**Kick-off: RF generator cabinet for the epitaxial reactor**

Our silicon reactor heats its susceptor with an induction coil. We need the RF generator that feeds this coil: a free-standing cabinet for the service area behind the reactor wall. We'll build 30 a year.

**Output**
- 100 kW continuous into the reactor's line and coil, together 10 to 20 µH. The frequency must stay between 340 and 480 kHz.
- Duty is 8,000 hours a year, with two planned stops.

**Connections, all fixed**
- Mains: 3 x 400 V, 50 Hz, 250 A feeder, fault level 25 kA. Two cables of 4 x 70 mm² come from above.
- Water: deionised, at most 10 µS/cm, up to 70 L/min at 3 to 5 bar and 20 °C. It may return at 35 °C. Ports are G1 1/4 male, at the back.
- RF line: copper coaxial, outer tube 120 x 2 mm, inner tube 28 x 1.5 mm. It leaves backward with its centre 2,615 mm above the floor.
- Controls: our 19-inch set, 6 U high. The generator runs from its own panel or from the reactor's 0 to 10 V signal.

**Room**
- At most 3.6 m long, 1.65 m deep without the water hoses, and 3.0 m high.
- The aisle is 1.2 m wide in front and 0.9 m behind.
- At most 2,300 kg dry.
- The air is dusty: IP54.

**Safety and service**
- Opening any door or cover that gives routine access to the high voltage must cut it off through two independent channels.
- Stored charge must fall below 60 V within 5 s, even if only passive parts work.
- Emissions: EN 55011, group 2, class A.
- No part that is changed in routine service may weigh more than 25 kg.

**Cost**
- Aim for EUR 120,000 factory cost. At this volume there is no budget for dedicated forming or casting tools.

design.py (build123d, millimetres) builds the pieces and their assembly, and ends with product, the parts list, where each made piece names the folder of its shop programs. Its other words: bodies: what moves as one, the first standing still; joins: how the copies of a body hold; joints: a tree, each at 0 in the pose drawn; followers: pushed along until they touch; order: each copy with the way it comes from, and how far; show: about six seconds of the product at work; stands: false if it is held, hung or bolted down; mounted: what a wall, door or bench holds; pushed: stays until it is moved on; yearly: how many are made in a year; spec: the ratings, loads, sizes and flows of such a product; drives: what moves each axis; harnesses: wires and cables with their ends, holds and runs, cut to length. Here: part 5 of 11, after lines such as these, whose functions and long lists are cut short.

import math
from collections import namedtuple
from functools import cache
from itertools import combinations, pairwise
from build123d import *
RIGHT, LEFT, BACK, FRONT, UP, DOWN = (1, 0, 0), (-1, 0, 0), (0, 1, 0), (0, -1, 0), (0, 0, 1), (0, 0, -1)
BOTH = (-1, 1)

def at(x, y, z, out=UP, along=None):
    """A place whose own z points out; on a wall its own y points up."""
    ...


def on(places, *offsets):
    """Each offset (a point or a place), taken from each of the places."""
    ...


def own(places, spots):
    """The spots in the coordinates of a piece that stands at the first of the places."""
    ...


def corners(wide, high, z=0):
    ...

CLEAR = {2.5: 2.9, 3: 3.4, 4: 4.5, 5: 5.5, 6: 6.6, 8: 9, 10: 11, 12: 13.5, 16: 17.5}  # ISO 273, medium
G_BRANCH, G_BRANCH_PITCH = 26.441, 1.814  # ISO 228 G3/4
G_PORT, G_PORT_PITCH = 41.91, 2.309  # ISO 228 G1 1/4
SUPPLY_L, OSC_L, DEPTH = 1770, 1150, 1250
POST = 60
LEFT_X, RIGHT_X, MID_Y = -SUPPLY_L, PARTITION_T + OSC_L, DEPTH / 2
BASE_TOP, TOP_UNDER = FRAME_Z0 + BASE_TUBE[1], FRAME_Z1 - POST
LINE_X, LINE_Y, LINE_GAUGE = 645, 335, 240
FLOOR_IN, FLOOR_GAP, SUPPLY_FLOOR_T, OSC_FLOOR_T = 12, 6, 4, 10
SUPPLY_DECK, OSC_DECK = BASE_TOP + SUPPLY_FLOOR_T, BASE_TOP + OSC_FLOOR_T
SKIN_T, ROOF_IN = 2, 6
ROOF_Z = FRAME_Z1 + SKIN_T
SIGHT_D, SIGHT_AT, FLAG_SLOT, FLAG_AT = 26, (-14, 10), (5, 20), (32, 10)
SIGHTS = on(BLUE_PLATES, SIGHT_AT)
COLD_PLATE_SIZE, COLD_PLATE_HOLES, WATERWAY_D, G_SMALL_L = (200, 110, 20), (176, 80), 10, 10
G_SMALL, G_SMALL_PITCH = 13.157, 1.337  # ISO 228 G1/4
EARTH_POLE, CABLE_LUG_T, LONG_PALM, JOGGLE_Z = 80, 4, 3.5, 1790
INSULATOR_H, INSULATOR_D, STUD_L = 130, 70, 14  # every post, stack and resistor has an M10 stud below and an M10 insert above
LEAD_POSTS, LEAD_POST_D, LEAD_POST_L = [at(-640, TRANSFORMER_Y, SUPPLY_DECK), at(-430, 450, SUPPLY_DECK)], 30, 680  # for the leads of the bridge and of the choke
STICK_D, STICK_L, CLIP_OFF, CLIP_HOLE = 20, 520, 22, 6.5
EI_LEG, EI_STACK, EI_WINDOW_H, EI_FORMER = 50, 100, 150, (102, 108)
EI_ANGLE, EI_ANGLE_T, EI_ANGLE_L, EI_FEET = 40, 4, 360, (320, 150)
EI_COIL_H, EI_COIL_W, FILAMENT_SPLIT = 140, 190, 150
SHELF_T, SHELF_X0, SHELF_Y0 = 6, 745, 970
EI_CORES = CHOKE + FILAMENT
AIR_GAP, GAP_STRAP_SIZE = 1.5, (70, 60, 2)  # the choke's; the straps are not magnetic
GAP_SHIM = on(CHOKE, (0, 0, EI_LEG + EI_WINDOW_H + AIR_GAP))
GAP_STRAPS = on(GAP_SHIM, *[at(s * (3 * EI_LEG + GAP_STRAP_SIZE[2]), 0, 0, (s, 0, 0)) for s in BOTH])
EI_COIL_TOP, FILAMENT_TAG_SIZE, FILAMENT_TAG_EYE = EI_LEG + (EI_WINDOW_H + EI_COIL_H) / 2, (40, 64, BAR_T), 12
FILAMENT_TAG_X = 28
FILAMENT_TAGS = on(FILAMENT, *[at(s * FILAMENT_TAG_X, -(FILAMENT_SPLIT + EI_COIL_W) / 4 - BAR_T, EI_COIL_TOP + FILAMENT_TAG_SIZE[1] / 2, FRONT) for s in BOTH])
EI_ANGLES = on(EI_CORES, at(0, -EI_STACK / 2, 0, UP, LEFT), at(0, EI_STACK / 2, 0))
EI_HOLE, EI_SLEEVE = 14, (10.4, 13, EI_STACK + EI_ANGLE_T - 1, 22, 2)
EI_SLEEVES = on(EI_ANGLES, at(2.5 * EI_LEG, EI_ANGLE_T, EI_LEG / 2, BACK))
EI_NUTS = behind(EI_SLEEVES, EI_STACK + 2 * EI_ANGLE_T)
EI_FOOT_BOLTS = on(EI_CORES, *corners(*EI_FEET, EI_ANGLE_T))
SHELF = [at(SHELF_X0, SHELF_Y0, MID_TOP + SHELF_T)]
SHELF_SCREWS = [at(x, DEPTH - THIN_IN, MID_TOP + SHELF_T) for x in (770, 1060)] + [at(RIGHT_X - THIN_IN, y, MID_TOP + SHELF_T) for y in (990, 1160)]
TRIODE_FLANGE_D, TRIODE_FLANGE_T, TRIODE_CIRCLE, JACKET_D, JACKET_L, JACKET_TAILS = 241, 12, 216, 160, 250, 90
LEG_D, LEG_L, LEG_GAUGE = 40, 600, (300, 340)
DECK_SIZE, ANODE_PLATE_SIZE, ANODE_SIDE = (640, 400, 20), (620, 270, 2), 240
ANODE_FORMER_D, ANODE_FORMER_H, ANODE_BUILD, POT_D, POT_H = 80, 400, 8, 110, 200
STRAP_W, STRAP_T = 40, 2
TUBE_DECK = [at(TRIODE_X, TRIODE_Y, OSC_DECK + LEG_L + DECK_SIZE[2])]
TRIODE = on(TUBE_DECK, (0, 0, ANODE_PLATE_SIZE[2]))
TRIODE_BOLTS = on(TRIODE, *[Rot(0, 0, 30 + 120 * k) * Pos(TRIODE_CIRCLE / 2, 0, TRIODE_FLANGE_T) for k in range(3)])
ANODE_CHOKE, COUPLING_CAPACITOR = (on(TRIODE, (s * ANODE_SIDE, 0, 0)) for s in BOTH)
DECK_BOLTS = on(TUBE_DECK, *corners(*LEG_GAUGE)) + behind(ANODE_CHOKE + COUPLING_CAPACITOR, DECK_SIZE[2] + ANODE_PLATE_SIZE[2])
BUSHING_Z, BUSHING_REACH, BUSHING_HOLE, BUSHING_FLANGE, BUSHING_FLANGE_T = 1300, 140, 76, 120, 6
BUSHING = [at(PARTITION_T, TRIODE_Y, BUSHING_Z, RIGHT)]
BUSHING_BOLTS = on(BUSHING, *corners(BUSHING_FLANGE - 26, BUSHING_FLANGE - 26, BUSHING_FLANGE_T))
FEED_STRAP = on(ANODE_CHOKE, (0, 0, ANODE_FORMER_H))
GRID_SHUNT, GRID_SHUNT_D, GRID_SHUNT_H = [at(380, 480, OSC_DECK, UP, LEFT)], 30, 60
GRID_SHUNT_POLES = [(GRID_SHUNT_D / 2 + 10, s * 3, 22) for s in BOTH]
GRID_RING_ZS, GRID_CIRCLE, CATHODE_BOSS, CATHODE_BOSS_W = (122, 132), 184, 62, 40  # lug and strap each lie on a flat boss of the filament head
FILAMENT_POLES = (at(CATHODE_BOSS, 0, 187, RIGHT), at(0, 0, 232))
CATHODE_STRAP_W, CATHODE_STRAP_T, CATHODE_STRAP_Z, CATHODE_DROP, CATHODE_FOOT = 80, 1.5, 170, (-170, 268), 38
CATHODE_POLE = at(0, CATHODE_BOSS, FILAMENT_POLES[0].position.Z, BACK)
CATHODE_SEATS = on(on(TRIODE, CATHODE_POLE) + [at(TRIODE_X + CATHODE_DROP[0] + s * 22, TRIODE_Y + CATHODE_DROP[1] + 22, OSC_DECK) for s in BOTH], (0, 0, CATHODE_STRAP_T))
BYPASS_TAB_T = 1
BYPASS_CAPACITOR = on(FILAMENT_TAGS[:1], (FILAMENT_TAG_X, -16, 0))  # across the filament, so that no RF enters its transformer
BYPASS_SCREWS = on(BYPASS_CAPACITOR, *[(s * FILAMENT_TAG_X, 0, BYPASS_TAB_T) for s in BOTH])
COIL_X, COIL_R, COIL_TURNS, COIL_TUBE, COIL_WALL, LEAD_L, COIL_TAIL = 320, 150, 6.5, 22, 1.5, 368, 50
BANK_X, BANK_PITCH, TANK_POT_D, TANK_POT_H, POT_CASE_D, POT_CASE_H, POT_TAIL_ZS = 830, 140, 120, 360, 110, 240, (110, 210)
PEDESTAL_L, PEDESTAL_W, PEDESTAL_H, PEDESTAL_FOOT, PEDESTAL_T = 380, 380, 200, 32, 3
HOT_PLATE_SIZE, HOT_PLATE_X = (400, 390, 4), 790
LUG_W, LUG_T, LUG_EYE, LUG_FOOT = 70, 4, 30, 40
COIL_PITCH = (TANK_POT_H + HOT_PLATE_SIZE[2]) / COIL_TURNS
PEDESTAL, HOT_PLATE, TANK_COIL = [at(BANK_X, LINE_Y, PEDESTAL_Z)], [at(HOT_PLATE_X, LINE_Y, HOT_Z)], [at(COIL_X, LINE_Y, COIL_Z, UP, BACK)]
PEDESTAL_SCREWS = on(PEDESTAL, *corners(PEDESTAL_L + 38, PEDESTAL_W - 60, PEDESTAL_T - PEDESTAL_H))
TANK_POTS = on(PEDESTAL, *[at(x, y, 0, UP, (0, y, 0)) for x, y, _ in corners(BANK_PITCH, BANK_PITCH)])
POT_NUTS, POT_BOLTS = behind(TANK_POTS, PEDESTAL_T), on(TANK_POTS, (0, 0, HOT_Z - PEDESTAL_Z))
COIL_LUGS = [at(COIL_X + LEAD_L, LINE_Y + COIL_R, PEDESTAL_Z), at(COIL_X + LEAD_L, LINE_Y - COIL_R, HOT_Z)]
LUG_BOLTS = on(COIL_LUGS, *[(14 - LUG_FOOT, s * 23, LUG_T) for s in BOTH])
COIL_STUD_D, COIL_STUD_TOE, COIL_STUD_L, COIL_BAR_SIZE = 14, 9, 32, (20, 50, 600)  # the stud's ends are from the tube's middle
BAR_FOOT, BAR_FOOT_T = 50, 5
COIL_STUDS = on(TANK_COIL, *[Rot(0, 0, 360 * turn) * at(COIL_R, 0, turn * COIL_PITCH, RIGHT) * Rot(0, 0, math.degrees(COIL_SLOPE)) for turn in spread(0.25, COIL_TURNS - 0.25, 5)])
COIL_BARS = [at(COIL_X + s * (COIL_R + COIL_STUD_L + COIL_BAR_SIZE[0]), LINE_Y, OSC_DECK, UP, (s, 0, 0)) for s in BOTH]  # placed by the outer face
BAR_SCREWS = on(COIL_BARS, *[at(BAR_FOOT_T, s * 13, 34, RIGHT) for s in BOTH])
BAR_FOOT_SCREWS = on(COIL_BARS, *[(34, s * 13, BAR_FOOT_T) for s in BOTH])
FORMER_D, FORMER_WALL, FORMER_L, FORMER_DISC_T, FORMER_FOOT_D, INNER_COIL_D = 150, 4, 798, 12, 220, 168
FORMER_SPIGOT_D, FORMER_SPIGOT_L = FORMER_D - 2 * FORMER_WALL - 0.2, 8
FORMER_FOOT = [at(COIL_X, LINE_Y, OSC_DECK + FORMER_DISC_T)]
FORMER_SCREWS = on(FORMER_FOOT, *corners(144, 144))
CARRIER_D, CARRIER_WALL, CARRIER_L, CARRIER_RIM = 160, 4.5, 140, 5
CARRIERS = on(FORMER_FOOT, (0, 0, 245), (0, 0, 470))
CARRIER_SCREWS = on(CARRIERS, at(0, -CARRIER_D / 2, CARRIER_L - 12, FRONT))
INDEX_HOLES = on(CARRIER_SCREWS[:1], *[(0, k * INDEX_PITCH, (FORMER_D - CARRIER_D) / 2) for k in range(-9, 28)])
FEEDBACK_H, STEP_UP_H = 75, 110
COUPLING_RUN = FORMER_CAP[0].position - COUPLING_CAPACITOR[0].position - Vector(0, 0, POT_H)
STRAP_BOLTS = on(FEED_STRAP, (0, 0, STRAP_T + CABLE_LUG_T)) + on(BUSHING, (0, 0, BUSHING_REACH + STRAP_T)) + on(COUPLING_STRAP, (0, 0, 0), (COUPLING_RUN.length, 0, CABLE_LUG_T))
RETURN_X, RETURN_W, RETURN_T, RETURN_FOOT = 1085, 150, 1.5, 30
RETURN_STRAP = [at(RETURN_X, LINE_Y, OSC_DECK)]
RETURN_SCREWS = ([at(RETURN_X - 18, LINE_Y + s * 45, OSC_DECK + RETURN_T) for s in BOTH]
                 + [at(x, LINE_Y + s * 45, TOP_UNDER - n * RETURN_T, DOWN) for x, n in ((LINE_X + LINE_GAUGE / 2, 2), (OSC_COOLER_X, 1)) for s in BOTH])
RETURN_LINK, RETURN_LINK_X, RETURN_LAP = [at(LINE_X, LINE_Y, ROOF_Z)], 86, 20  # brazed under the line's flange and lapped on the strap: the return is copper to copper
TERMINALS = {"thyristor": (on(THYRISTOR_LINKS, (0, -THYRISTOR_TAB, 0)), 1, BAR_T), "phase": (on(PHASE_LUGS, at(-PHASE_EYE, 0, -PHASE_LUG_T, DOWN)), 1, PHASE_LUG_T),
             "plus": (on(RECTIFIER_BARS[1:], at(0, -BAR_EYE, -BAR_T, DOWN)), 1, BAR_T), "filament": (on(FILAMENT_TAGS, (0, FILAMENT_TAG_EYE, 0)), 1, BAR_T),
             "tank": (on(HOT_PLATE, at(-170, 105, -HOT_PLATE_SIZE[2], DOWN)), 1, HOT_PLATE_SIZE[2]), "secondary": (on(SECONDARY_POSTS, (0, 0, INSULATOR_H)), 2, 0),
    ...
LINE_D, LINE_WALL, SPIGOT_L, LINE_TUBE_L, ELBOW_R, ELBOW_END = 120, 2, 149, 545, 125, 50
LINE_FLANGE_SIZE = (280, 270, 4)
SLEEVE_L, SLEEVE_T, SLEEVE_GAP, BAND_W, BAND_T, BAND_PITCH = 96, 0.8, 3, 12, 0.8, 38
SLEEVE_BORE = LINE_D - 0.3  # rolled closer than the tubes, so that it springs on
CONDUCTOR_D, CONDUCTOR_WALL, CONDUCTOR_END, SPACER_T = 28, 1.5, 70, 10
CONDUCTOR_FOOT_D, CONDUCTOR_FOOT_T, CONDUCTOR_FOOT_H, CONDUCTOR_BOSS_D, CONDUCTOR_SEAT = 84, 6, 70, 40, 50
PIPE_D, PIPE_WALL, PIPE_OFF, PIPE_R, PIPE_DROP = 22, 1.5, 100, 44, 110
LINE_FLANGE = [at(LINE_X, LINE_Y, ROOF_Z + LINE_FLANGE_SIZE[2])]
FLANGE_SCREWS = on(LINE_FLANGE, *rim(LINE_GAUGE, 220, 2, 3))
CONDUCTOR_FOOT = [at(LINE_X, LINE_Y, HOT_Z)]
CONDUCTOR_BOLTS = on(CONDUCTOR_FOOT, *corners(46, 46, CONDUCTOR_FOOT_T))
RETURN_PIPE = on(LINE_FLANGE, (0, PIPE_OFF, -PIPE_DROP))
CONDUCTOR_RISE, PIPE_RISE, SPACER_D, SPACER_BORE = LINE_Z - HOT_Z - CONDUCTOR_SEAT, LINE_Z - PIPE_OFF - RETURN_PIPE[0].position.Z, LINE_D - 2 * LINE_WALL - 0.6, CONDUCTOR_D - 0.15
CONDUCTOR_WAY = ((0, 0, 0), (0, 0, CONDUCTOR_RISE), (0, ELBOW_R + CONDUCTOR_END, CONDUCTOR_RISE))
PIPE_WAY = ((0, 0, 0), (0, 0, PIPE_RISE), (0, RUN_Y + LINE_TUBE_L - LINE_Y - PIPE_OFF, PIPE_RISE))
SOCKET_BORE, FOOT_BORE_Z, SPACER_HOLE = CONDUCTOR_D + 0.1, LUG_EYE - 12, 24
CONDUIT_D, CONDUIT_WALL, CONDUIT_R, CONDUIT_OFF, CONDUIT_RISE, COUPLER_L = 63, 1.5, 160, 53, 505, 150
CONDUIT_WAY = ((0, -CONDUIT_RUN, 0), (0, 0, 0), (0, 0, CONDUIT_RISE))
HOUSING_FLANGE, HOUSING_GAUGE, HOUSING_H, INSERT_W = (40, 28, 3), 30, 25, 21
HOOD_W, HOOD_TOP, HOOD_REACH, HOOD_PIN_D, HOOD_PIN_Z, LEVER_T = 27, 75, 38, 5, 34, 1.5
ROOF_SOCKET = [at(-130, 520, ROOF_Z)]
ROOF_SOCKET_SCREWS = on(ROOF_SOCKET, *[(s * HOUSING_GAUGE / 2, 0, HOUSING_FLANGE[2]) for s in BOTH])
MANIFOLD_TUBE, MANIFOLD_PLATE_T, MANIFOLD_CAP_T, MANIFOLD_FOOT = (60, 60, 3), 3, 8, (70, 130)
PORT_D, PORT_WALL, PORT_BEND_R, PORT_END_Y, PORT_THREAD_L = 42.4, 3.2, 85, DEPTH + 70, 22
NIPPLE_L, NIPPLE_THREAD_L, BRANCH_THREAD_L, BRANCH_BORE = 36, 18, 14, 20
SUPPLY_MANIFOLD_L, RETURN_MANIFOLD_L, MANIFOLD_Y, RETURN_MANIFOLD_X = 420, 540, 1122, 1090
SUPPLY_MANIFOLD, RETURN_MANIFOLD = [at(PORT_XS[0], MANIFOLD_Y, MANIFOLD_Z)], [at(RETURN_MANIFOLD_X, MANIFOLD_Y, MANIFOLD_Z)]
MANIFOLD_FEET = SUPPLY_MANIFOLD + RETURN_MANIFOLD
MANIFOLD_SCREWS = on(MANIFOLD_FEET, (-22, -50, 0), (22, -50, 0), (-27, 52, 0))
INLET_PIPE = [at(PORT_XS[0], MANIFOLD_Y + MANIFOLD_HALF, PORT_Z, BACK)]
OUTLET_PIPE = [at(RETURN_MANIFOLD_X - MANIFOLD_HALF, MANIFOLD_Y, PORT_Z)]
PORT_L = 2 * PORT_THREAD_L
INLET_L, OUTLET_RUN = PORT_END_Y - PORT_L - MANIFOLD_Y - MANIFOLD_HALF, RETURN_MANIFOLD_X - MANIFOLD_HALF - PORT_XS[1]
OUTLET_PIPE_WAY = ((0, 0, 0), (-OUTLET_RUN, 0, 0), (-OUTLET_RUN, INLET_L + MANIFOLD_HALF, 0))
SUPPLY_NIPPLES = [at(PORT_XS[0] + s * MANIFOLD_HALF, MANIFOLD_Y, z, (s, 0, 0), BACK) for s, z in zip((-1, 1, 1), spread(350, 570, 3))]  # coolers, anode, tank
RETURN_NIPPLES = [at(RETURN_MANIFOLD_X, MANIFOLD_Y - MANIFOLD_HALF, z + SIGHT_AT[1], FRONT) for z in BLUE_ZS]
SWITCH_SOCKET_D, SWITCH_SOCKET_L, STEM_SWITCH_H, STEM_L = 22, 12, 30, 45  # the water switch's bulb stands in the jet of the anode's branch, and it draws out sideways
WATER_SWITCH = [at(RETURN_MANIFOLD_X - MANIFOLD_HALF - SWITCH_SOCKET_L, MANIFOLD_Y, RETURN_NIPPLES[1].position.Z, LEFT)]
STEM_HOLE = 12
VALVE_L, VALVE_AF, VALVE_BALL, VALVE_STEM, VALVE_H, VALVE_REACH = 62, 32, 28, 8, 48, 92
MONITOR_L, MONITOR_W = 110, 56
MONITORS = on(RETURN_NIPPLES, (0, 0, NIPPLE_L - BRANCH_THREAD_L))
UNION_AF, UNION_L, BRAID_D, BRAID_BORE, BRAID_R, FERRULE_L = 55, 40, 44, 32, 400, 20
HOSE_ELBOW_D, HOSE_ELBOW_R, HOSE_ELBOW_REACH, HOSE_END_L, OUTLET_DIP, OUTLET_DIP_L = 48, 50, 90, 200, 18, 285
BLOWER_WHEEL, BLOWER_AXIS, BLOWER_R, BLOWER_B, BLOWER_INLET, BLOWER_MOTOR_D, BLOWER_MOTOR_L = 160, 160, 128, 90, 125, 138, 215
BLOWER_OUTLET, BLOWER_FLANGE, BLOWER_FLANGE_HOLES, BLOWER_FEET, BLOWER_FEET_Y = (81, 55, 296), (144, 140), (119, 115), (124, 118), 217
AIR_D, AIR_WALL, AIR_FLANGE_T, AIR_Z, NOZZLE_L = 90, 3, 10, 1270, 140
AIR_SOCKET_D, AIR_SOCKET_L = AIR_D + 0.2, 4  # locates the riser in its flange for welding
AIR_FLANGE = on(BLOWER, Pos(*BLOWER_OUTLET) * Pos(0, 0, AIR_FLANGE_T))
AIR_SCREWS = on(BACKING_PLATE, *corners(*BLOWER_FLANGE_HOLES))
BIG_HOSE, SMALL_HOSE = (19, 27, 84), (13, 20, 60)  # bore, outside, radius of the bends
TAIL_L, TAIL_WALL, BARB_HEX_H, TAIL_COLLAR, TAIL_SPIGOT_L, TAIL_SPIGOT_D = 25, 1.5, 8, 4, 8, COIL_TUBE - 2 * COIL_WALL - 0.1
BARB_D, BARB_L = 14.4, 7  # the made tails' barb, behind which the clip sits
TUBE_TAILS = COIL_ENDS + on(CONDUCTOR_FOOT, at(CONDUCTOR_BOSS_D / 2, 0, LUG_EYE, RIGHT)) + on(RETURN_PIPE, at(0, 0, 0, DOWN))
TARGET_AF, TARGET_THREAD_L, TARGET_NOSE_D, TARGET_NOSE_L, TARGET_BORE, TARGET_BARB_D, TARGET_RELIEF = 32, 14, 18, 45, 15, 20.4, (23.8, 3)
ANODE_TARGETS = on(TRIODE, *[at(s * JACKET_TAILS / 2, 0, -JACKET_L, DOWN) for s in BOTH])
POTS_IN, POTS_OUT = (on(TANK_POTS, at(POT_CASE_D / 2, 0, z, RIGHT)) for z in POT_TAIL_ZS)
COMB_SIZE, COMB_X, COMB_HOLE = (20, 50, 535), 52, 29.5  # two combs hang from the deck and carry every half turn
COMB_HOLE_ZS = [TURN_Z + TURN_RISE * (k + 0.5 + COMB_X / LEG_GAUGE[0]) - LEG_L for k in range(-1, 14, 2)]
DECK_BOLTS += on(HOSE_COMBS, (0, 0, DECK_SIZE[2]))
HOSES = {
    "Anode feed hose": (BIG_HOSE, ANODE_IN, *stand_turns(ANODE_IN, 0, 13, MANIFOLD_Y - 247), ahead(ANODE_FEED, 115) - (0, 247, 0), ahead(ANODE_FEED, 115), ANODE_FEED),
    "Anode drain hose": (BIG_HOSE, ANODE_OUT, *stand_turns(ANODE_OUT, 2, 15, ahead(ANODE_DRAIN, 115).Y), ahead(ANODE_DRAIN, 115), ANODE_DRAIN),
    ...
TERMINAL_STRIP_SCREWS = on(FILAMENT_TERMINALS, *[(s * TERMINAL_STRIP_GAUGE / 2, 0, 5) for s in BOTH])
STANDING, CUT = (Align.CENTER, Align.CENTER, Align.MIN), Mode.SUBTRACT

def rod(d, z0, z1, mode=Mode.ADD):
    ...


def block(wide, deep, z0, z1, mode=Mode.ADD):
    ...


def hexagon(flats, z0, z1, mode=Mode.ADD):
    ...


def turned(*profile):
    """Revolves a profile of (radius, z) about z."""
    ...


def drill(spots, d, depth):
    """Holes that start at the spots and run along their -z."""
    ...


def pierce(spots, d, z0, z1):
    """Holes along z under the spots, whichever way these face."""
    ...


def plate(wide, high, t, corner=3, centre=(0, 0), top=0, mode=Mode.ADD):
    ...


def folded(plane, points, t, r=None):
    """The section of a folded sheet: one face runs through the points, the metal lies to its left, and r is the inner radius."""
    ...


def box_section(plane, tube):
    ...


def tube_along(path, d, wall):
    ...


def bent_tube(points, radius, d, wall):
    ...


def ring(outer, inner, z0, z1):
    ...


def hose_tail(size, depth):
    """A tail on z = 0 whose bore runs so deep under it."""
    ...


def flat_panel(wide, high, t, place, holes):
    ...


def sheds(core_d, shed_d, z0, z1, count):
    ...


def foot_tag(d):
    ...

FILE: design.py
def make_lead_post(length):
    with BuildPart() as post:
        rod(LEAD_POST_D, 0, length)
        rod(10, 0, 25, CUT)
    return post.part


def make_e_core():
    with BuildPart() as core:
        block(6 * EI_LEG, EI_STACK, 0, EI_LEG + EI_WINDOW_H)
        with GridLocations(3 * EI_LEG, 0, 2, 1):
            block(EI_LEG, EI_STACK, EI_LEG, EI_LEG + EI_WINDOW_H, CUT)
        drill(own(EI_CORES, EI_SLEEVES[:2]), EI_HOLE, EI_STACK + EI_ANGLE_T)
    return core.part


def make_i_core():
    with BuildPart() as yoke:
        block(6 * EI_LEG, EI_STACK, 0, EI_LEG)
    return yoke.part


def make_gap_shim():
    return flat_panel(6 * EI_LEG, EI_STACK, AIR_GAP, GAP_SHIM, ())


def make_gap_strap():
    return flat_panel(*GAP_STRAP_SIZE, GAP_STRAPS, ())


def make_core_angle():
    with BuildPart() as angle:
        with BuildSketch(Plane.YZ):
            Rectangle(EI_ANGLE, EI_ANGLE_T, align=Align.MIN)
            Rectangle(EI_ANGLE_T, EI_ANGLE, align=Align.MIN)
        extrude(amount=EI_ANGLE_L / 2, both=True)
        drill(own(EI_ANGLES, EI_SLEEVES[:1]), EI_HOLE, EI_ANGLE_T)
        drill(own(EI_ANGLES, EI_NUTS[1:2]), CLEAR[10], EI_ANGLE_T)
        pierce([(s * EI_FEET[0] / 2, (EI_FEET[1] - EI_STACK) / 2) for s in BOTH], CLEAR[10], 0, EI_ANGLE_T)
    return angle.part


def square_coil(inner, outer, high):
    top = EI_LEG + (EI_WINDOW_H + high) / 2
    with BuildPart() as coil:
        plate(outer, outer, high, (outer - EI_STACK) / 2, top=top)
        plate(inner, inner, high, (inner - EI_STACK) / 2, top=top, mode=CUT)
    return coil.part


def make_coil_tube():
    return square_coil(*EI_FORMER, EI_WINDOW_H)


def make_choke_winding():
    return square_coil(EI_FORMER[1], EI_COIL_W, EI_COIL_H)


def make_filament_primary():
    return square_coil(EI_FORMER[1], FILAMENT_SPLIT, EI_COIL_H)


def make_filament_secondary():
    return square_coil(FILAMENT_SPLIT, EI_COIL_W, EI_COIL_H)


def make_filament_tag():
    return flat_panel(*FILAMENT_TAG_SIZE, FILAMENT_TAGS, [(TERMINALS["filament"][0][:1], CLEAR[10]), (BYPASS_SCREWS[:1], 4)])


def make_wall_bushing():
    with BuildPart() as bushing:
        sheds(48, BUSHING_HOLE - 4, 15 - BUSHING_REACH, BUSHING_REACH - 15, 9)
        plate(BUSHING_FLANGE, BUSHING_FLANGE, BUSHING_FLANGE_T, 12, top=BUSHING_FLANGE_T)
        rod(36, -BUSHING_REACH, BUSHING_REACH)
        drill([at(0, 0, s * BUSHING_REACH, (0, 0, s)) for s in BOTH], 10, 20)
        drill(own(BUSHING, BUSHING_BOLTS), CLEAR[8], BUSHING_FLANGE_T)
    return bushing.part


def make_earthing_stick():
    with BuildPart() as stick:
        rod(STICK_D, 0, STICK_L)
        rod(STICK_D + 16, 100, 106)  # hand guard, which rests on the lower clip
        with BuildLine() as hook:
            FilletPolyline((0, 0, STICK_L), (0, 0, STICK_L + 90), (44, 0, STICK_L + 90), (44, 0, STICK_L + 45), radius=20)
        with BuildSketch(Plane.XY.offset(STICK_L)):
            Circle(4)
        sweep(path=hook.wire())
    return stick.part


def make_spring_clip(wall):
    """Its split arrowhead snaps through a wall of this thickness."""
    stem, barb = CLIP_HOLE / 2 - 0.1, -wall - 0.1
    with BuildPart() as clip:
        with BuildSketch(Plane.XZ):
            Rectangle(14, CLIP_OFF, align=(Align.CENTER, Align.MIN))
            with Locations((0, CLIP_OFF)):
                Circle(STICK_D / 2 + 1.5)
                Circle(STICK_D / 2, mode=CUT)
            Rectangle(2 * STICK_D, 2 * (CLIP_OFF + 3.5), mode=Mode.INTERSECT)
        extrude(amount=10, both=True)
        turned((0, 0), (stem, 0), (stem, barb), (stem + 0.6, barb), (2, barb - 6), (0, barb - 6))
        block(2, 2 * CLIP_HOLE, barb - 6, 6, CUT)
    return clip.part


# ---------------------------------------------------------------- Oscillator
def make_filament_shelf():
    wide, deep = RIGHT_X - 8 - SHELF_X0, DEPTH - 8 - SHELF_Y0
    with BuildPart() as shelf:
        plate(wide, deep, SHELF_T, 10, (wide / 2, deep / 2))
        plate(2 * POST, 2 * POST, SHELF_T, 4, (wide, deep), mode=CUT)  # round the post
        drill(own(SHELF, SHELF_SCREWS), CLEAR[6], SHELF_T)
        pierce(own(SHELF, EI_FOOT_BOLTS[4:]), 10, -SHELF_T, 0)
        pierce(own(SHELF, TERMINAL_STRIP_SCREWS), 4, -SHELF_T, 0)
    return shelf.part


def make_stand_leg():
    with BuildPart() as leg:
        rod(LEG_D, 0, LEG_L)
        drill([at(0, 0, LEG_L), at(0, 0, 0, DOWN)], 10, 25)
    return leg.part


def make_tube_deck():
    return flat_panel(*DECK_SIZE, TUBE_DECK, ((TRIODE, JACKET_D + 6), (TRIODE_BOLTS, 8), (DECK_BOLTS, CLEAR[10])))


def make_anode_plate():
    t = ANODE_PLATE_SIZE[2]
    with BuildPart() as sheet:
        plate(*ANODE_PLATE_SIZE, 100)
        for spots, d in ((TRIODE, JACKET_D + 2), (TRIODE_BOLTS, CLEAR[8]), (ANODE_CHOKE + COUPLING_CAPACITOR, CLEAR[10])):
            pierce(own(TRIODE, spots), d, -t, 0)
    return sheet.part


def make_triode_anode():
    with BuildPart() as anode:
        rod(JACKET_D, -JACKET_L, 0)
        fillet(anode.edges().sort_by(Axis.Z)[0], 15)
        rod(TRIODE_FLANGE_D, 0, TRIODE_FLANGE_T)
        drill(own(TRIODE, TRIODE_BOLTS), CLEAR[8], TRIODE_FLANGE_T)
        rod(JACKET_D - 16, TARGET_THREAD_L - JACKET_L, -10, CUT)  # water jacket
        rod(JACKET_D - 30, TARGET_THREAD_L + 20 - JACKET_L, 0)
        drill(own(TRIODE, ANODE_TARGETS), G_BRANCH, TARGET_THREAD_L)
    return anode.part


def make_anode_target():
    seat, top = BIG_HOSE[0] / 2, BARB_HEX_H + TAIL_L
    with BuildPart() as target:
        rod(G_BRANCH, -TARGET_THREAD_L, 0)
        hexagon(TARGET_AF, 0, BARB_HEX_H)
        turned((0, 0), (seat, 0), (seat, top - BARB_L), (TARGET_BARB_D / 2, top - BARB_L), (TARGET_BARB_D / 2, top - BARB_L + 1), (TARGET_NOSE_D / 2, top), (0, top))
        rod(TARGET_NOSE_D, top, top + TARGET_NOSE_L)
        add(ring(G_BRANCH + 1, TARGET_RELIEF[0], -TARGET_RELIEF[1], 0), mode=CUT)  # the thread runs out in this groove
        rod(TARGET_BORE, -TARGET_THREAD_L, top + TARGET_NOSE_L, CUT)
    return target.part


def make_triode_envelope():
    with BuildPart() as ceramic:
        sheds(160, 172, TRIODE_FLANGE_T, 122, 5)
        rod(120, 122, 172)
    return ceramic.part


def make_triode_grid_ring():
    with BuildPart() as flange:
        rod(200, *GRID_RING_ZS)
        rod(120, *GRID_RING_ZS, CUT)
        with PolarLocations(GRID_CIRCLE / 2, 4):
            rod(6, *GRID_RING_ZS, CUT)
    return flange.part


def make_triode_filament_head():
    with BuildPart() as head:
        rod(96, 172, 202)
        rod(54, 202, 232)
        with PolarLocations(CATHODE_BOSS / 2, 2, angular_range=180):
            block(CATHODE_BOSS, CATHODE_BOSS_W, 172, 202)
        drill([*FILAMENT_POLES, CATHODE_POLE], 10, 20)
    return head.part


def make_cathode_strap():
    (x, y), half, floor = CATHODE_DROP, CATHODE_STRAP_W / 2, OSC_DECK - TRIODE[0].position.Z
    middle = [(0, 0), (0, CATHODE_BOSS + 25), (x, y - 25), (x, y + 2 * CATHODE_FOOT)]
    with BuildPart() as strap:
        extrude(folded(Plane.YZ, [(CATHODE_BOSS, CATHODE_STRAP_Z + 35), (CATHODE_BOSS, CATHODE_STRAP_Z), (y, CATHODE_STRAP_Z), (y, floor), (y + CATHODE_FOOT, floor)], CATHODE_STRAP_T),
                2 * half - x, both=True)
        with BuildSketch():
            Polygon(*[(u + half, v) for u, v in middle], *[(u - half, v) for u, v in middle[::-1]], align=None)
        extrude(amount=-2 * floor, both=True, mode=Mode.INTERSECT)
        drill(own(TRIODE, CATHODE_SEATS), CLEAR[10], CATHODE_STRAP_T)
    return strap.part


def make_grid_shunt():
    reach, _, pole_z = GRID_SHUNT_POLES[0]
    with BuildPart() as shunt:
        rod(10, -OSC_FLOOR_T, 0)
        hexagon(32, 0, 10)
        rod(GRID_SHUNT_D, 10, GRID_SHUNT_H - 15)
        block(16, 4, 10, GRID_SHUNT_H)
        with Locations((reach / 2, 0, pole_z)):
            Box(reach, 16, 14)
        drill([at(*pole, RIGHT) for pole in GRID_SHUNT_POLES], 3, 8)
    return shunt.part


def make_bypass_capacitor():
    with BuildPart() as capacitor:
        block(42, 26, 0, 36)
        plate(2 * FILAMENT_TAG_X + 14, 14, BYPASS_TAB_T, top=BYPASS_TAB_T)  # its two tabs
        drill(own(BYPASS_CAPACITOR, BYPASS_SCREWS), CLEAR[4], BYPASS_TAB_T)
    return capacitor.part


def make_anode_choke_former():
    with BuildPart() as former:
        rod(ANODE_FORMER_D, 0, ANODE_FORMER_H)
        drill([at(0, 0, ANODE_FORMER_H), at(0, 0, 0, DOWN)], 10, 25)
    return former.part


def make_anode_choke_winding():
    return ring(ANODE_FORMER_D + 2 * ANODE_BUILD, ANODE_FORMER_D, 25, ANODE_FORMER_H - 25)


def make_pot_capacitor(stud=False):
    with BuildPart() as pot:
        rod(POT_D - 20, 0, POT_H - 70)
        sheds(POT_D - 20, POT_D, POT_H - 70, POT_H - 25, 2)
        rod(40, 0, POT_H)
        rod(10, POT_H - 20, POT_H, CUT)
        if stud:
            rod(10, -STUD_L, 0)
            foot_tag(POT_D - 20)
        else:
            rod(10, 0, 22, CUT)
    return pot.part


def make_feed_strap():
    x, _, z = own(FEED_STRAP, on(BUSHING, (0, 0, BUSHING_REACH)))[0].position
    with BuildPart() as strap:
        extrude(folded(Plane.XZ, [(x, z + 20), (x, 0), (20, 0)], STRAP_T), STRAP_W / 2, both=True)
        drill(own(FEED_STRAP, STRAP_BOLTS[:2]), CLEAR[10], STRAP_T + CABLE_LUG_T)
    return strap.part


def make_coupling_strap():
    with BuildPart() as strap:
        plate(COUPLING_RUN.length + STRAP_W, STRAP_W, STRAP_T, STRAP_W / 2 - 1, (COUPLING_RUN.length / 2, 0))
        drill([(0, 0), (COUPLING_RUN.length, 0)], CLEAR[10], STRAP_T)
    return strap.part


def make_pedestal():
    half, low = PEDESTAL_L / 2, PEDESTAL_T - PEDESTAL_H
    with BuildPart() as hat:
        extrude(folded(Plane.XZ, [(half + PEDESTAL_FOOT, low), (half, low), (half, 0), (-half, 0), (-half, low), (-half - PEDESTAL_FOOT, low)], PEDESTAL_T),
                PEDESTAL_W / 2, both=True)
        for spots, d in ((PEDESTAL_SCREWS, CLEAR[6]), (TANK_POTS, CLEAR[12]), (LUG_BOLTS[:2], CLEAR[8])):
            pierce(own(PEDESTAL, spots), d, -PEDESTAL_H, 0)
    return hat.part


def make_tank_capacitor_case():
    with BuildPart() as case:
        rod(POT_CASE_D, 0, POT_CASE_H)
        rod(12, -20, 0)
        add(ring(POT_CASE_D - 6, POT_CASE_D - 22, 20, POT_CASE_H - 15), mode=CUT)  # water jacket
        with Locations(*own(TANK_POTS, (POTS_IN[0], POTS_OUT[0]))):
            hose_tail(SMALL_HOSE, 6)
    return case.part


def make_tank_capacitor_ceramic():
    with BuildPart() as ceramic:
        sheds(TANK_POT_D - 30, TANK_POT_D, POT_CASE_H, TANK_POT_H - 25, 4)
        rod(50, POT_CASE_H, TANK_POT_H)
        rod(10, TANK_POT_H - 20, TANK_POT_H, CUT)
    return ceramic.part

def make_hot_plate():
    with BuildPart() as sheet:
        plate(*HOT_PLATE_SIZE, 30)
        for spots, d in ((POT_BOLTS + TERMINALS["tank"][0], CLEAR[10]), (LUG_BOLTS[2:] + CONDUCTOR_BOLTS, CLEAR[8])):
            pierce(own(HOT_PLATE, spots), d, -HOT_PLATE_SIZE[2], 0)
    return sheet.part


def make_tank_coil():
    quarter, count = Edge.make_helix(COIL_PITCH, COIL_PITCH / 4, COIL_R), round(2 * COIL_TURNS)
    quarters = [quarter.trim(0.01, 1), *[quarter] * (count - 1), quarter.trim(0, 0.02)]
    with BuildPart() as coil:
        with BuildLine() as path:
            lead = Line((COIL_R, -LEAD_L - COIL_TAIL), (COIL_R, -2))
            Spline(lead @ 1, quarters[0] @ 0, tangents=(BACK, quarters[0] % 0))
            add([Pos(0, 0, k * COIL_PITCH / 4) * Rot(0, 0, 90 * k) * edge for k, edge in enumerate(quarters)])
        tube_along(path.wire(), COIL_TUBE, COIL_WALL)
        drill([at(0, COIL_R, count * COIL_PITCH / 4, RIGHT)], COIL_TUBE + 6, 10)  # the butt lies in a plane through the axis
    return coil.part


def make_coil_lug():
    with BuildPart() as lug:
        extrude(folded(Plane.XZ, [(-LUG_FOOT, 0), (LUG_T / 2, 0), (LUG_T / 2, LUG_EYE + 22)], LUG_T), LUG_W / 2, both=True)
        drill([at(LUG_T / 2, 0, LUG_EYE, RIGHT)], COIL_TUBE + 0.3, LUG_T)
        drill(own(COIL_LUGS, LUG_BOLTS[:2]), CLEAR[8], LUG_T)
    return lug.part


def make_coil_stud():
    with BuildPart() as stud:
        rod(COIL_STUD_D, COIL_STUD_TOE, COIL_STUD_L)
        Cylinder(COIL_TUBE / 2, 2 * COIL_STUD_D, rotation=(0, 90, 0), mode=CUT)  # saddle
        drill([(0, 0, COIL_STUD_L)], 6, 13)
    return stud.part


def make_coil_bar():
    t, wide, high = COIL_BAR_SIZE
    with BuildPart() as bar:
        with Locations((-t / 2, 0)):
            block(t, wide, 0, high)
        drill([at(0, 0, s.position.Z - OSC_DECK, RIGHT) for s in COIL_STUDS], CLEAR[6], t)
        drill(own(COIL_BARS, BAR_SCREWS[:2]), 6, t + BAR_FOOT_T)
    return bar.part


def make_coil_bar_foot():
    with BuildPart() as angle:
        with BuildSketch(Plane.XZ):
            Rectangle(BAR_FOOT, BAR_FOOT_T, align=Align.MIN)
            Rectangle(BAR_FOOT_T, BAR_FOOT, align=Align.MIN)
        extrude(amount=COIL_BAR_SIZE[1] / 2, both=True)
        drill(own(COIL_BARS, BAR_SCREWS[:2] + BAR_FOOT_SCREWS[:2]), CLEAR[6], BAR_FOOT_T)
    return angle.part


def make_former_foot():
    with BuildPart() as foot:
        rod(FORMER_FOOT_D, -FORMER_DISC_T, 0)
        rod(FORMER_SPIGOT_D, 0, FORMER_SPIGOT_L)
        drill(own(FORMER_FOOT, FORMER_SCREWS), CLEAR[6], FORMER_DISC_T)
    return foot.part


def make_coil_former():
    with BuildPart() as former:
        add(ring(FORMER_D, FORMER_D - 2 * FORMER_WALL, 0, FORMER_L))
        drill(own(FORMER_FOOT, INDEX_HOLES), CLEAR[6], 2 * FORMER_WALL)
    return former.part


def make_former_cap():
    with BuildPart() as cap:
        rod(FORMER_D, -FORMER_DISC_T, 0)
        rod(FORMER_SPIGOT_D, -FORMER_DISC_T - FORMER_SPIGOT_L, 0)
        drill([(0, 0)], 10, FORMER_DISC_T + FORMER_SPIGOT_L)
    return cap.part


def make_coil_carrier():
    with BuildPart() as carrier:
        add(ring(CARRIER_D, CARRIER_D - 2 * CARRIER_WALL, 0, CARRIER_L))
        drill(own(CARRIERS, CARRIER_SCREWS[:1]), 6, 12)
    return carrier.part


def make_feedback_coil():
    return ring(INNER_COIL_D, CARRIER_D, 0, FEEDBACK_H)


def make_step_up_coil():
    return ring(INNER_COIL_D, CARRIER_D, 0, STEP_UP_H)


def make_return_strap():
    high = TOP_UNDER - OSC_DECK
    with BuildPart() as strap:
        extrude(folded(Plane.XZ, [(-RETURN_FOOT, 0), (0, 0), (0, high), (LINE_X + LINE_GAUGE / 2 - RETURN_LAP - RETURN_X, high)], RETURN_T), RETURN_W / 2, both=True)
        drill(own(RETURN_STRAP, RETURN_SCREWS), CLEAR[6], 2 * RETURN_T)
    return strap.part


def make_return_link():
    low = TOP_UNDER - RETURN_T - ROOF_Z
    with BuildPart() as link:
        extrude(folded(Plane.XZ, [(LINE_GAUGE / 2 + RETURN_LAP, low), (RETURN_LINK_X, low), (RETURN_LINK_X, 0), (LINE_D / 2 + 2, 0)], RETURN_T), RETURN_W / 2, both=True)
        drill(own(RETURN_LINK, RETURN_SCREWS[2:4]), CLEAR[6], RETURN_T)
    return link.part


# ---------------------------------------------------------------- Coaxial line
def make_line_flange():
    return flat_panel(*LINE_FLANGE_SIZE, LINE_FLANGE, ((LINE_FLANGE, LINE_D + 0.2), (FLANGE_SCREWS, CLEAR[6]), (RETURN_PIPE, PIPE_D + 0.4)))


def make_line_spigot():
    return ring(LINE_D, LINE_D - 2 * LINE_WALL, -LINE_FLANGE_SIZE[2], SPIGOT_L)


def make_line_tube():
    return ring(LINE_D, LINE_D - 2 * LINE_WALL, 0, LINE_TUBE_L)


def make_line_elbow():
    leg = ELBOW_R + ELBOW_END
    return bent_tube(((0, 0, 0), (0, 0, leg), (0, leg, leg)), ELBOW_R, LINE_D, LINE_WALL)


def make_line_sleeve():
    with BuildPart() as sleeve:
        rod(SLEEVE_BORE + 2 * SLEEVE_T, -SLEEVE_L / 2, SLEEVE_L / 2)
        rod(SLEEVE_BORE, -SLEEVE_L / 2, SLEEVE_L / 2, CUT)
        with Locations((-LINE_D / 2, 0)):
            Box(6, SLEEVE_GAP, SLEEVE_L, mode=CUT)
    return sleeve.part


def make_worm_clip(inner, wide):
    with BuildPart() as band:
        rod(inner + 2 * BAND_T, -wide / 2, wide / 2)
        with Locations(at(inner / 2 + wide / 2 - 1, 0, 0, BACK)):
            Cylinder(wide / 2 - 0.5, 1.6 * wide)  # worm housing
            rod(0.7 * wide, 0, 1.5 * wide)
        rod(inner, -wide, wide, CUT)
    return band.part


def make_conductor_foot():
    with BuildPart() as foot:
        rod(CONDUCTOR_FOOT_D, 0, CONDUCTOR_FOOT_T)
        rod(CONDUCTOR_BOSS_D, 0, CONDUCTOR_FOOT_H)
        rod(SOCKET_BORE, CONDUCTOR_SEAT, CONDUCTOR_FOOT_H, CUT)
        rod(BRANCH_BORE, FOOT_BORE_Z, CONDUCTOR_SEAT, CUT)
        drill(own(CONDUCTOR_FOOT, TUBE_TAILS[2:3]), COIL_TUBE - 2 * COIL_WALL, CONDUCTOR_BOSS_D / 2)
        drill(own(CONDUCTOR_FOOT, CONDUCTOR_BOLTS), CLEAR[8], CONDUCTOR_FOOT_T)
    return foot.part


def make_riser_conductor():
    return bent_tube(CONDUCTOR_WAY, ELBOW_R, CONDUCTOR_D, CONDUCTOR_WALL)


def make_run_conductor():
    return ring(CONDUCTOR_D, CONDUCTOR_D - 2 * CONDUCTOR_WALL, 0, LINE_TUBE_L)


def make_conductor_socket():
    return ring(CONDUCTOR_D + 4, SOCKET_BORE, -15, 15)


def make_line_spacer():
    with BuildPart() as disc:
        rod(SPACER_D, 0, SPACER_T)
        rod(SPACER_BORE, 0, SPACER_T, CUT)
        with PolarLocations(36, 6):
            rod(SPACER_HOLE, 0, SPACER_T, CUT)
    return disc.part


def make_return_pipe():
    return bent_tube(PIPE_WAY, PIPE_R, PIPE_D, PIPE_WALL)


def make_pipe_clip():
    with BuildPart() as clip:
        with BuildSketch():
            Circle(LINE_D / 2 + 1)
            Rectangle(8, PIPE_OFF, align=(Align.CENTER, Align.MIN))
            with Locations((0, PIPE_OFF)):
                Circle(PIPE_D / 2 + 2)
                Rectangle(PIPE_D + 26, 6)
                Circle(PIPE_D / 2, mode=CUT)
            Circle(LINE_D / 2, mode=CUT)
        extrude(amount=16)
    return clip.part


def make_conduit():
    return bent_tube(CONDUIT_WAY, CONDUIT_R, CONDUIT_D, CONDUIT_WALL)


def make_conduit_coupler():
    return ring(CONDUIT_D + 5, CONDUIT_D, -COUPLER_L / 2, COUPLER_L / 2)


def make_conduit_bush():
    seat = CONDUIT_D / 2 - CONDUIT_WALL + 0.04  # pushed in
    with BuildPart() as bush:
        turned((seat - 2, -15), (seat, -15), (seat, 0), (seat + 3, 0), (seat + 3, 4), (seat + 1, 4), (seat - 2, 1))
    return bush.part


def make_conduit_clamp():
    with BuildPart() as clamp:
        rod(8, -12, 0)
        hexagon(19, 0, CONDUIT_OFF)
        block(8, 20, CONDUIT_OFF, 2 * CONDUIT_OFF)  # ears
        with Locations(at(0, 0, 2 * CONDUIT_OFF - 9, RIGHT)):
            rod(10, -9, 9)
        with Locations(at(0, 0, CONDUIT_OFF, BACK)):
            rod(CONDUIT_D + 4, -10, 10)
            rod(CONDUIT_D, -12, 12, CUT)
    return clamp.part


def make_reactor_socket():
    with BuildPart() as housing:
        plate(*HOUSING_FLANGE, 6, top=HOUSING_FLANGE[2])
        plate(HOOD_W - 3, HOOD_W - 3, HOUSING_H, top=HOUSING_H)
        block(INSERT_W, INSERT_W, -SKIN_T - 2, 0)
        with Locations(at(0, 0, HOUSING_H / 2, BACK)):
            Cylinder(3, HOOD_W + 2 * LEVER_T + 2)
        with GridLocations(0, HOOD_W + LEVER_T, 1, 2):
            block(14, LEVER_T, 6, HOUSING_H + 16)  # locking lever
        with Locations(at(0, 0, HOOD_PIN_Z, BACK)):
            Cylinder(HOOD_PIN_D / 2, 2 * HOOD_W, mode=CUT)
        drill(own(ROOF_SOCKET, ROOF_SOCKET_SCREWS), CLEAR[3], HOUSING_FLANGE[2])
    return housing.part


def make_reactor_plug():
    with BuildPart() as hood:
        plate(HOOD_W, HOOD_W, HOOD_TOP - HOUSING_H, 5, top=HOOD_TOP)
        fillet(hood.edges().group_by(Axis.Z)[-1], 4)
        with Locations(at(0, 0, CONDUIT_OFF, RIGHT)):
            rod(22, 0, HOOD_REACH)  # gland
        with Locations(at(0, 0, HOOD_PIN_Z, BACK)):
            Cylinder(HOOD_PIN_D / 2, HOOD_W + LEVER_T)
    return hood.part


# ---------------------------------------------------------------- Water
def make_manifold(length, place, nipples, port):
    with BuildPart() as tube:
        extrude(box_section(Plane.XY, MANIFOLD_TUBE), length)
        drill(own(place, nipples), BRANCH_BORE, MANIFOLD_TUBE[2])
        drill(own(place, port), PORT_D - 2 * PORT_WALL, MANIFOLD_TUBE[2])
    return tube.part


def make_supply_manifold():
    return make_manifold(SUPPLY_MANIFOLD_L, SUPPLY_MANIFOLD, SUPPLY_NIPPLES, INLET_PIPE)


def make_return_manifold():
    with BuildPart() as tube:
        add(make_manifold(RETURN_MANIFOLD_L, RETURN_MANIFOLD, RETURN_NIPPLES, on(OUTLET_PIPE, at(0, 0, 0, LEFT))))
        drill(own(RETURN_MANIFOLD, WATER_SWITCH), STEM_HOLE, SWITCH_SOCKET_L + MANIFOLD_TUBE[2])
    return tube.part


def make_switch_socket():
    return ring(SWITCH_SOCKET_D, G_SMALL, -SWITCH_SOCKET_L, 0)


def make_manifold_foot():
    return flat_panel(*MANIFOLD_FOOT, MANIFOLD_PLATE_T, MANIFOLD_FEET, [(MANIFOLD_SCREWS[:3], CLEAR[6])])


def make_manifold_cap(gauge=True):
    with BuildPart() as cap:
        plate(MANIFOLD_TUBE[0] - 2, MANIFOLD_TUBE[1] - 2, MANIFOLD_CAP_T, 5)
        if gauge:
            rod(G_SMALL, -MANIFOLD_CAP_T, 0, CUT)
    return cap.part


def make_pressure_gauge():
    with BuildPart() as gauge:  # EN 837-1, size 63
        rod(G_SMALL, -G_SMALL_L, 0)
        block(17, 17, 0, 14)
        with Locations(at(0, 0, 43, BACK)):
            rod(63, -10, 18)
            rod(57, 16, 18, CUT)
    return gauge.part


def make_stem_switch():
    with BuildPart() as switch:
        rod(8, -STEM_L, 0)
        rod(G_SMALL, -G_SMALL_L, 0)
        hexagon(19, 0, 10)
        rod(16, 10, STEM_SWITCH_H - 7)
        with GridLocations(10, 0, 2, 1):
            block(0.8, 4.8, 10, STEM_SWITCH_H)
    return switch.part


def make_branch_nipple():
    return ring(G_BRANCH, BRANCH_BORE, 0, NIPPLE_L)


def make_port_nipple():
    return ring(G_PORT, BRAID_BORE, -PORT_L, 0)


def make_inlet_pipe():
    return ring(PORT_D, PORT_D - 2 * PORT_WALL, 0, INLET_L)


def make_outlet_pipe():
    return bent_tube(OUTLET_PIPE_WAY, PORT_BEND_R, PORT_D, PORT_WALL)


def make_hose_elbow(length):
    """It comes up z for so long, and leaves along x in the hose's ferrule."""
    with BuildPart() as elbow:
        add(bent_tube([(0, 0, -length), (0, 0, 0), (HOSE_ELBOW_REACH, 0, 0)], HOSE_ELBOW_R, HOSE_ELBOW_D, (HOSE_ELBOW_D - BRAID_BORE) / 2))
        drill([at(HOSE_ELBOW_REACH, 0, 0, RIGHT)], BRAID_D, FERRULE_L)
    return elbow.part


def make_hose_union():
    elbow = make_hose_elbow(HOSE_ELBOW_R + 10)
    with BuildPart() as union:
        rod(UNION_AF - 3, 2 - PORT_THREAD_L, 36)
        hexagon(UNION_AF, 2 - PORT_THREAD_L, -4)
        hexagon(UNION_AF + 10, 10, 36)
        rod(G_PORT, -PORT_THREAD_L, 0, CUT)
        rod(BRAID_BORE, 0, UNION_L, CUT)
        with Locations((0, 0, UNION_L + HOSE_ELBOW_R)):
            add(elbow)
    return union.part


def make_braided_hose(way):
    return bent_tube(way, BRAID_R, BRAID_D, (BRAID_D - BRAID_BORE) / 2)


def make_hose_end():
    with BuildPart() as end:
        add(make_hose_elbow(HOSE_END_L))
        hexagon(UNION_AF, -HOSE_END_L, 25 - HOSE_END_L)
        rod(BRAID_BORE, -HOSE_END_L, 25 - HOSE_END_L, CUT)
    return end.part


def make_valve_body():
    with BuildPart() as body:
        Cylinder(VALVE_BALL / 2 + 2.5, VALVE_L - 2 * BRANCH_THREAD_L, rotation=(0, 90, 0))
        for s in BOTH:
            with BuildSketch(Plane.YZ.offset(s * VALVE_L / 2)):
                RegularPolygon(VALVE_AF / 2, 6, major_radius=False)
            extrude(amount=-s * (BRANCH_THREAD_L + 1))
        rod(VALVE_STEM + 7, 0, 32)
        Cylinder(BRANCH_BORE / 2, VALVE_L, rotation=(0, 90, 0), mode=CUT)
        drill([at(s * VALVE_L / 2, 0, 0, (s, 0, 0)) for s in BOTH], G_BRANCH, BRANCH_THREAD_L)
        Sphere(VALVE_BALL / 2 + 0.15, mode=CUT)
        rod(VALVE_STEM + 0.2, 0, VALVE_H, CUT)
    return body.part


def make_valve_lever():
    with BuildPart() as lever:
        Sphere(VALVE_BALL / 2)
        rod(VALVE_STEM, 0, 40)
        Cylinder(BRANCH_BORE / 2, VALVE_L, rotation=(0, 90, 0), mode=CUT)
        extrude(folded(Plane.XZ, [(-8, 32.3), (12, 32.3), (26, VALVE_H - 4), (VALVE_REACH, VALVE_H - 4)], 3), 8, both=True)
        hexagon(12, 35, 39.5)
    return lever.part


def make_flow_monitor():
    sight = own(MONITORS, SIGHTS[:1])[0]
    with BuildPart() as body:
        plate(MONITOR_W, MONITOR_W, MONITOR_L - 30, 6, top=MONITOR_L - 15)
        hexagon(36, 0, MONITOR_L)
        with Locations(sight):
            rod(SIGHT_D, -sight.position.X, 2)  # neck of the sight glass
            rod(SIGHT_D - 8, 0, 2, CUT)
        with Locations((0, MONITOR_W / 2 + 12)):
            block(36, 24, 30, MONITOR_L - 30)  # contact housing
        rod(BRANCH_BORE, 0, MONITOR_L, CUT)
        drill([at(0, 0, MONITOR_L), at(0, 0, 0, DOWN)], G_BRANCH, BRANCH_THREAD_L)
    return body.part


def make_sight_glass():
    with BuildPart() as glass:
        rod(SIGHT_D - 8, 0, 1.5)
    return glass.part


def make_hose_barb(thread, thread_l, flats, size):
    with BuildPart() as barb:
        rod(thread, -thread_l, 0)
        hexagon(flats, 0, BARB_HEX_H)
        with Locations((0, 0, BARB_HEX_H)):
            hose_tail(size, BARB_HEX_H + thread_l)
    return barb.part


def make_tube_tail():
    neck, top = SMALL_HOSE[0] / 2, TAIL_COLLAR + TAIL_L
    with BuildPart() as tail:
        rod(TAIL_SPIGOT_D, -TAIL_SPIGOT_L, 0)
        rod(COIL_TUBE, 0, TAIL_COLLAR)
        turned((0, 0), (neck, 0), (neck, top - BARB_L), (BARB_D / 2, top - BARB_L), (BARB_D / 2, top - BARB_L + 1), (neck - 0.3, top), (0, top))
        rod(2 * (neck - TAIL_WALL), -TAIL_SPIGOT_L, top, CUT)
    return tail.part


def make_hose(name):
    (bore, outside, radius), first, *way, last = HOSES[name]
    points = own([first], [first, *[Pos(*corner) for corner in way], last])
    return bent_tube([p.position for p in points], radius, outside, (outside - bore) / 2)


def make_hose_comb():
    thick, wide, long = COMB_SIZE
    with BuildPart() as comb:
        block(thick, wide, -long, 0)
        drill([at(thick / 2, 0, z, RIGHT) for z in COMB_HOLE_ZS], COMB_HOLE, thick)
        drill([(0, 0)], 10, 25)
    return comb.part


def make_grommet(hole, t):
    with BuildPart() as grommet:
        bore, groove, lip = hole / 2 - 3, hole / 2, hole / 2 + 1.5
        turned((bore, 2), (lip, 2), (lip, 0), (groove, 0), (groove, -t), (groove + 0.8, -t), (groove - 1, -t - 4), (bore, -t - 4))
    return grommet.part


# ---------------------------------------------------------------- Air
def make_blower_case():
    x, y, top = BLOWER_OUTLET
    motor_y = BLOWER_B + 30
    with BuildPart() as case:
        with Locations((x, y)):
            block(94, BLOWER_B, BLOWER_AXIS, top)
            block(*BLOWER_FLANGE, top - 5, top)
            pierce(corners(*BLOWER_FLANGE_HOLES), 6, top - 5, top)
        with Locations((0, BLOWER_FEET_Y)):
            block(BLOWER_FEET[0] + 30, BLOWER_FEET[1] + 30, 0, 6)
            block(70, 140, 0, BLOWER_AXIS - 50)  # stand
            block(62, 140, 6, BLOWER_AXIS - 76, CUT)
            block(70, 70, BLOWER_AXIS, BLOWER_AXIS + 104)  # terminal box
            pierce(corners(*BLOWER_FEET), 10, 0, 6)
        with Locations(at(0, 0, BLOWER_AXIS, BACK)):
            rod(2 * BLOWER_R - 2, 10, 10 + BLOWER_B)
            rod(BLOWER_INLET + 54, 0, 10)
            rod(90, BLOWER_B, motor_y)
            rod(BLOWER_MOTOR_D - 16, motor_y, motor_y + BLOWER_MOTOR_L)
            rod(BLOWER_MOTOR_D, motor_y + 150, motor_y + BLOWER_MOTOR_L)
            rod(2 * BLOWER_R - 8, 13, 7 + BLOWER_B, CUT)
            rod(BLOWER_INLET, 0, 13, CUT)
            rod(19.2, BLOWER_B, motor_y + 100, CUT)
        with Locations((x, y)):
            block(88, BLOWER_B - 6, BLOWER_AXIS, top, CUT)
    return case.part


def make_blower_wheel():
    with BuildPart() as wheel:
        with BuildSketch(Plane.XY.offset(18)):
            with PolarLocations(0.42 * BLOWER_WHEEL, 16):
                Rectangle(0.15 * BLOWER_WHEEL, 2.5, rotation=25)
        extrude(amount=BLOWER_B - 22)
        rod(BLOWER_WHEEL + 4, 17, 19)
        rod(0.72 * BLOWER_WHEEL, 17, 19, CUT)
        rod(BLOWER_WHEEL + 4, BLOWER_B - 6, BLOWER_B - 3)
        rod(19, BLOWER_B - 6, BLOWER_B + 129.9)
    return wheel.part


def make_air_flange():
    with BuildPart() as flange:
        plate(*BLOWER_FLANGE, AIR_FLANGE_T)
        rod(AIR_D - 2 * AIR_WALL, -AIR_FLANGE_T, 0, CUT)
        rod(AIR_SOCKET_D, -AIR_SOCKET_L, 0, CUT)
        pierce(own(AIR_FLANGE, AIR_SCREWS), CLEAR[6], -AIR_FLANGE_T, 0)
    return flange.part
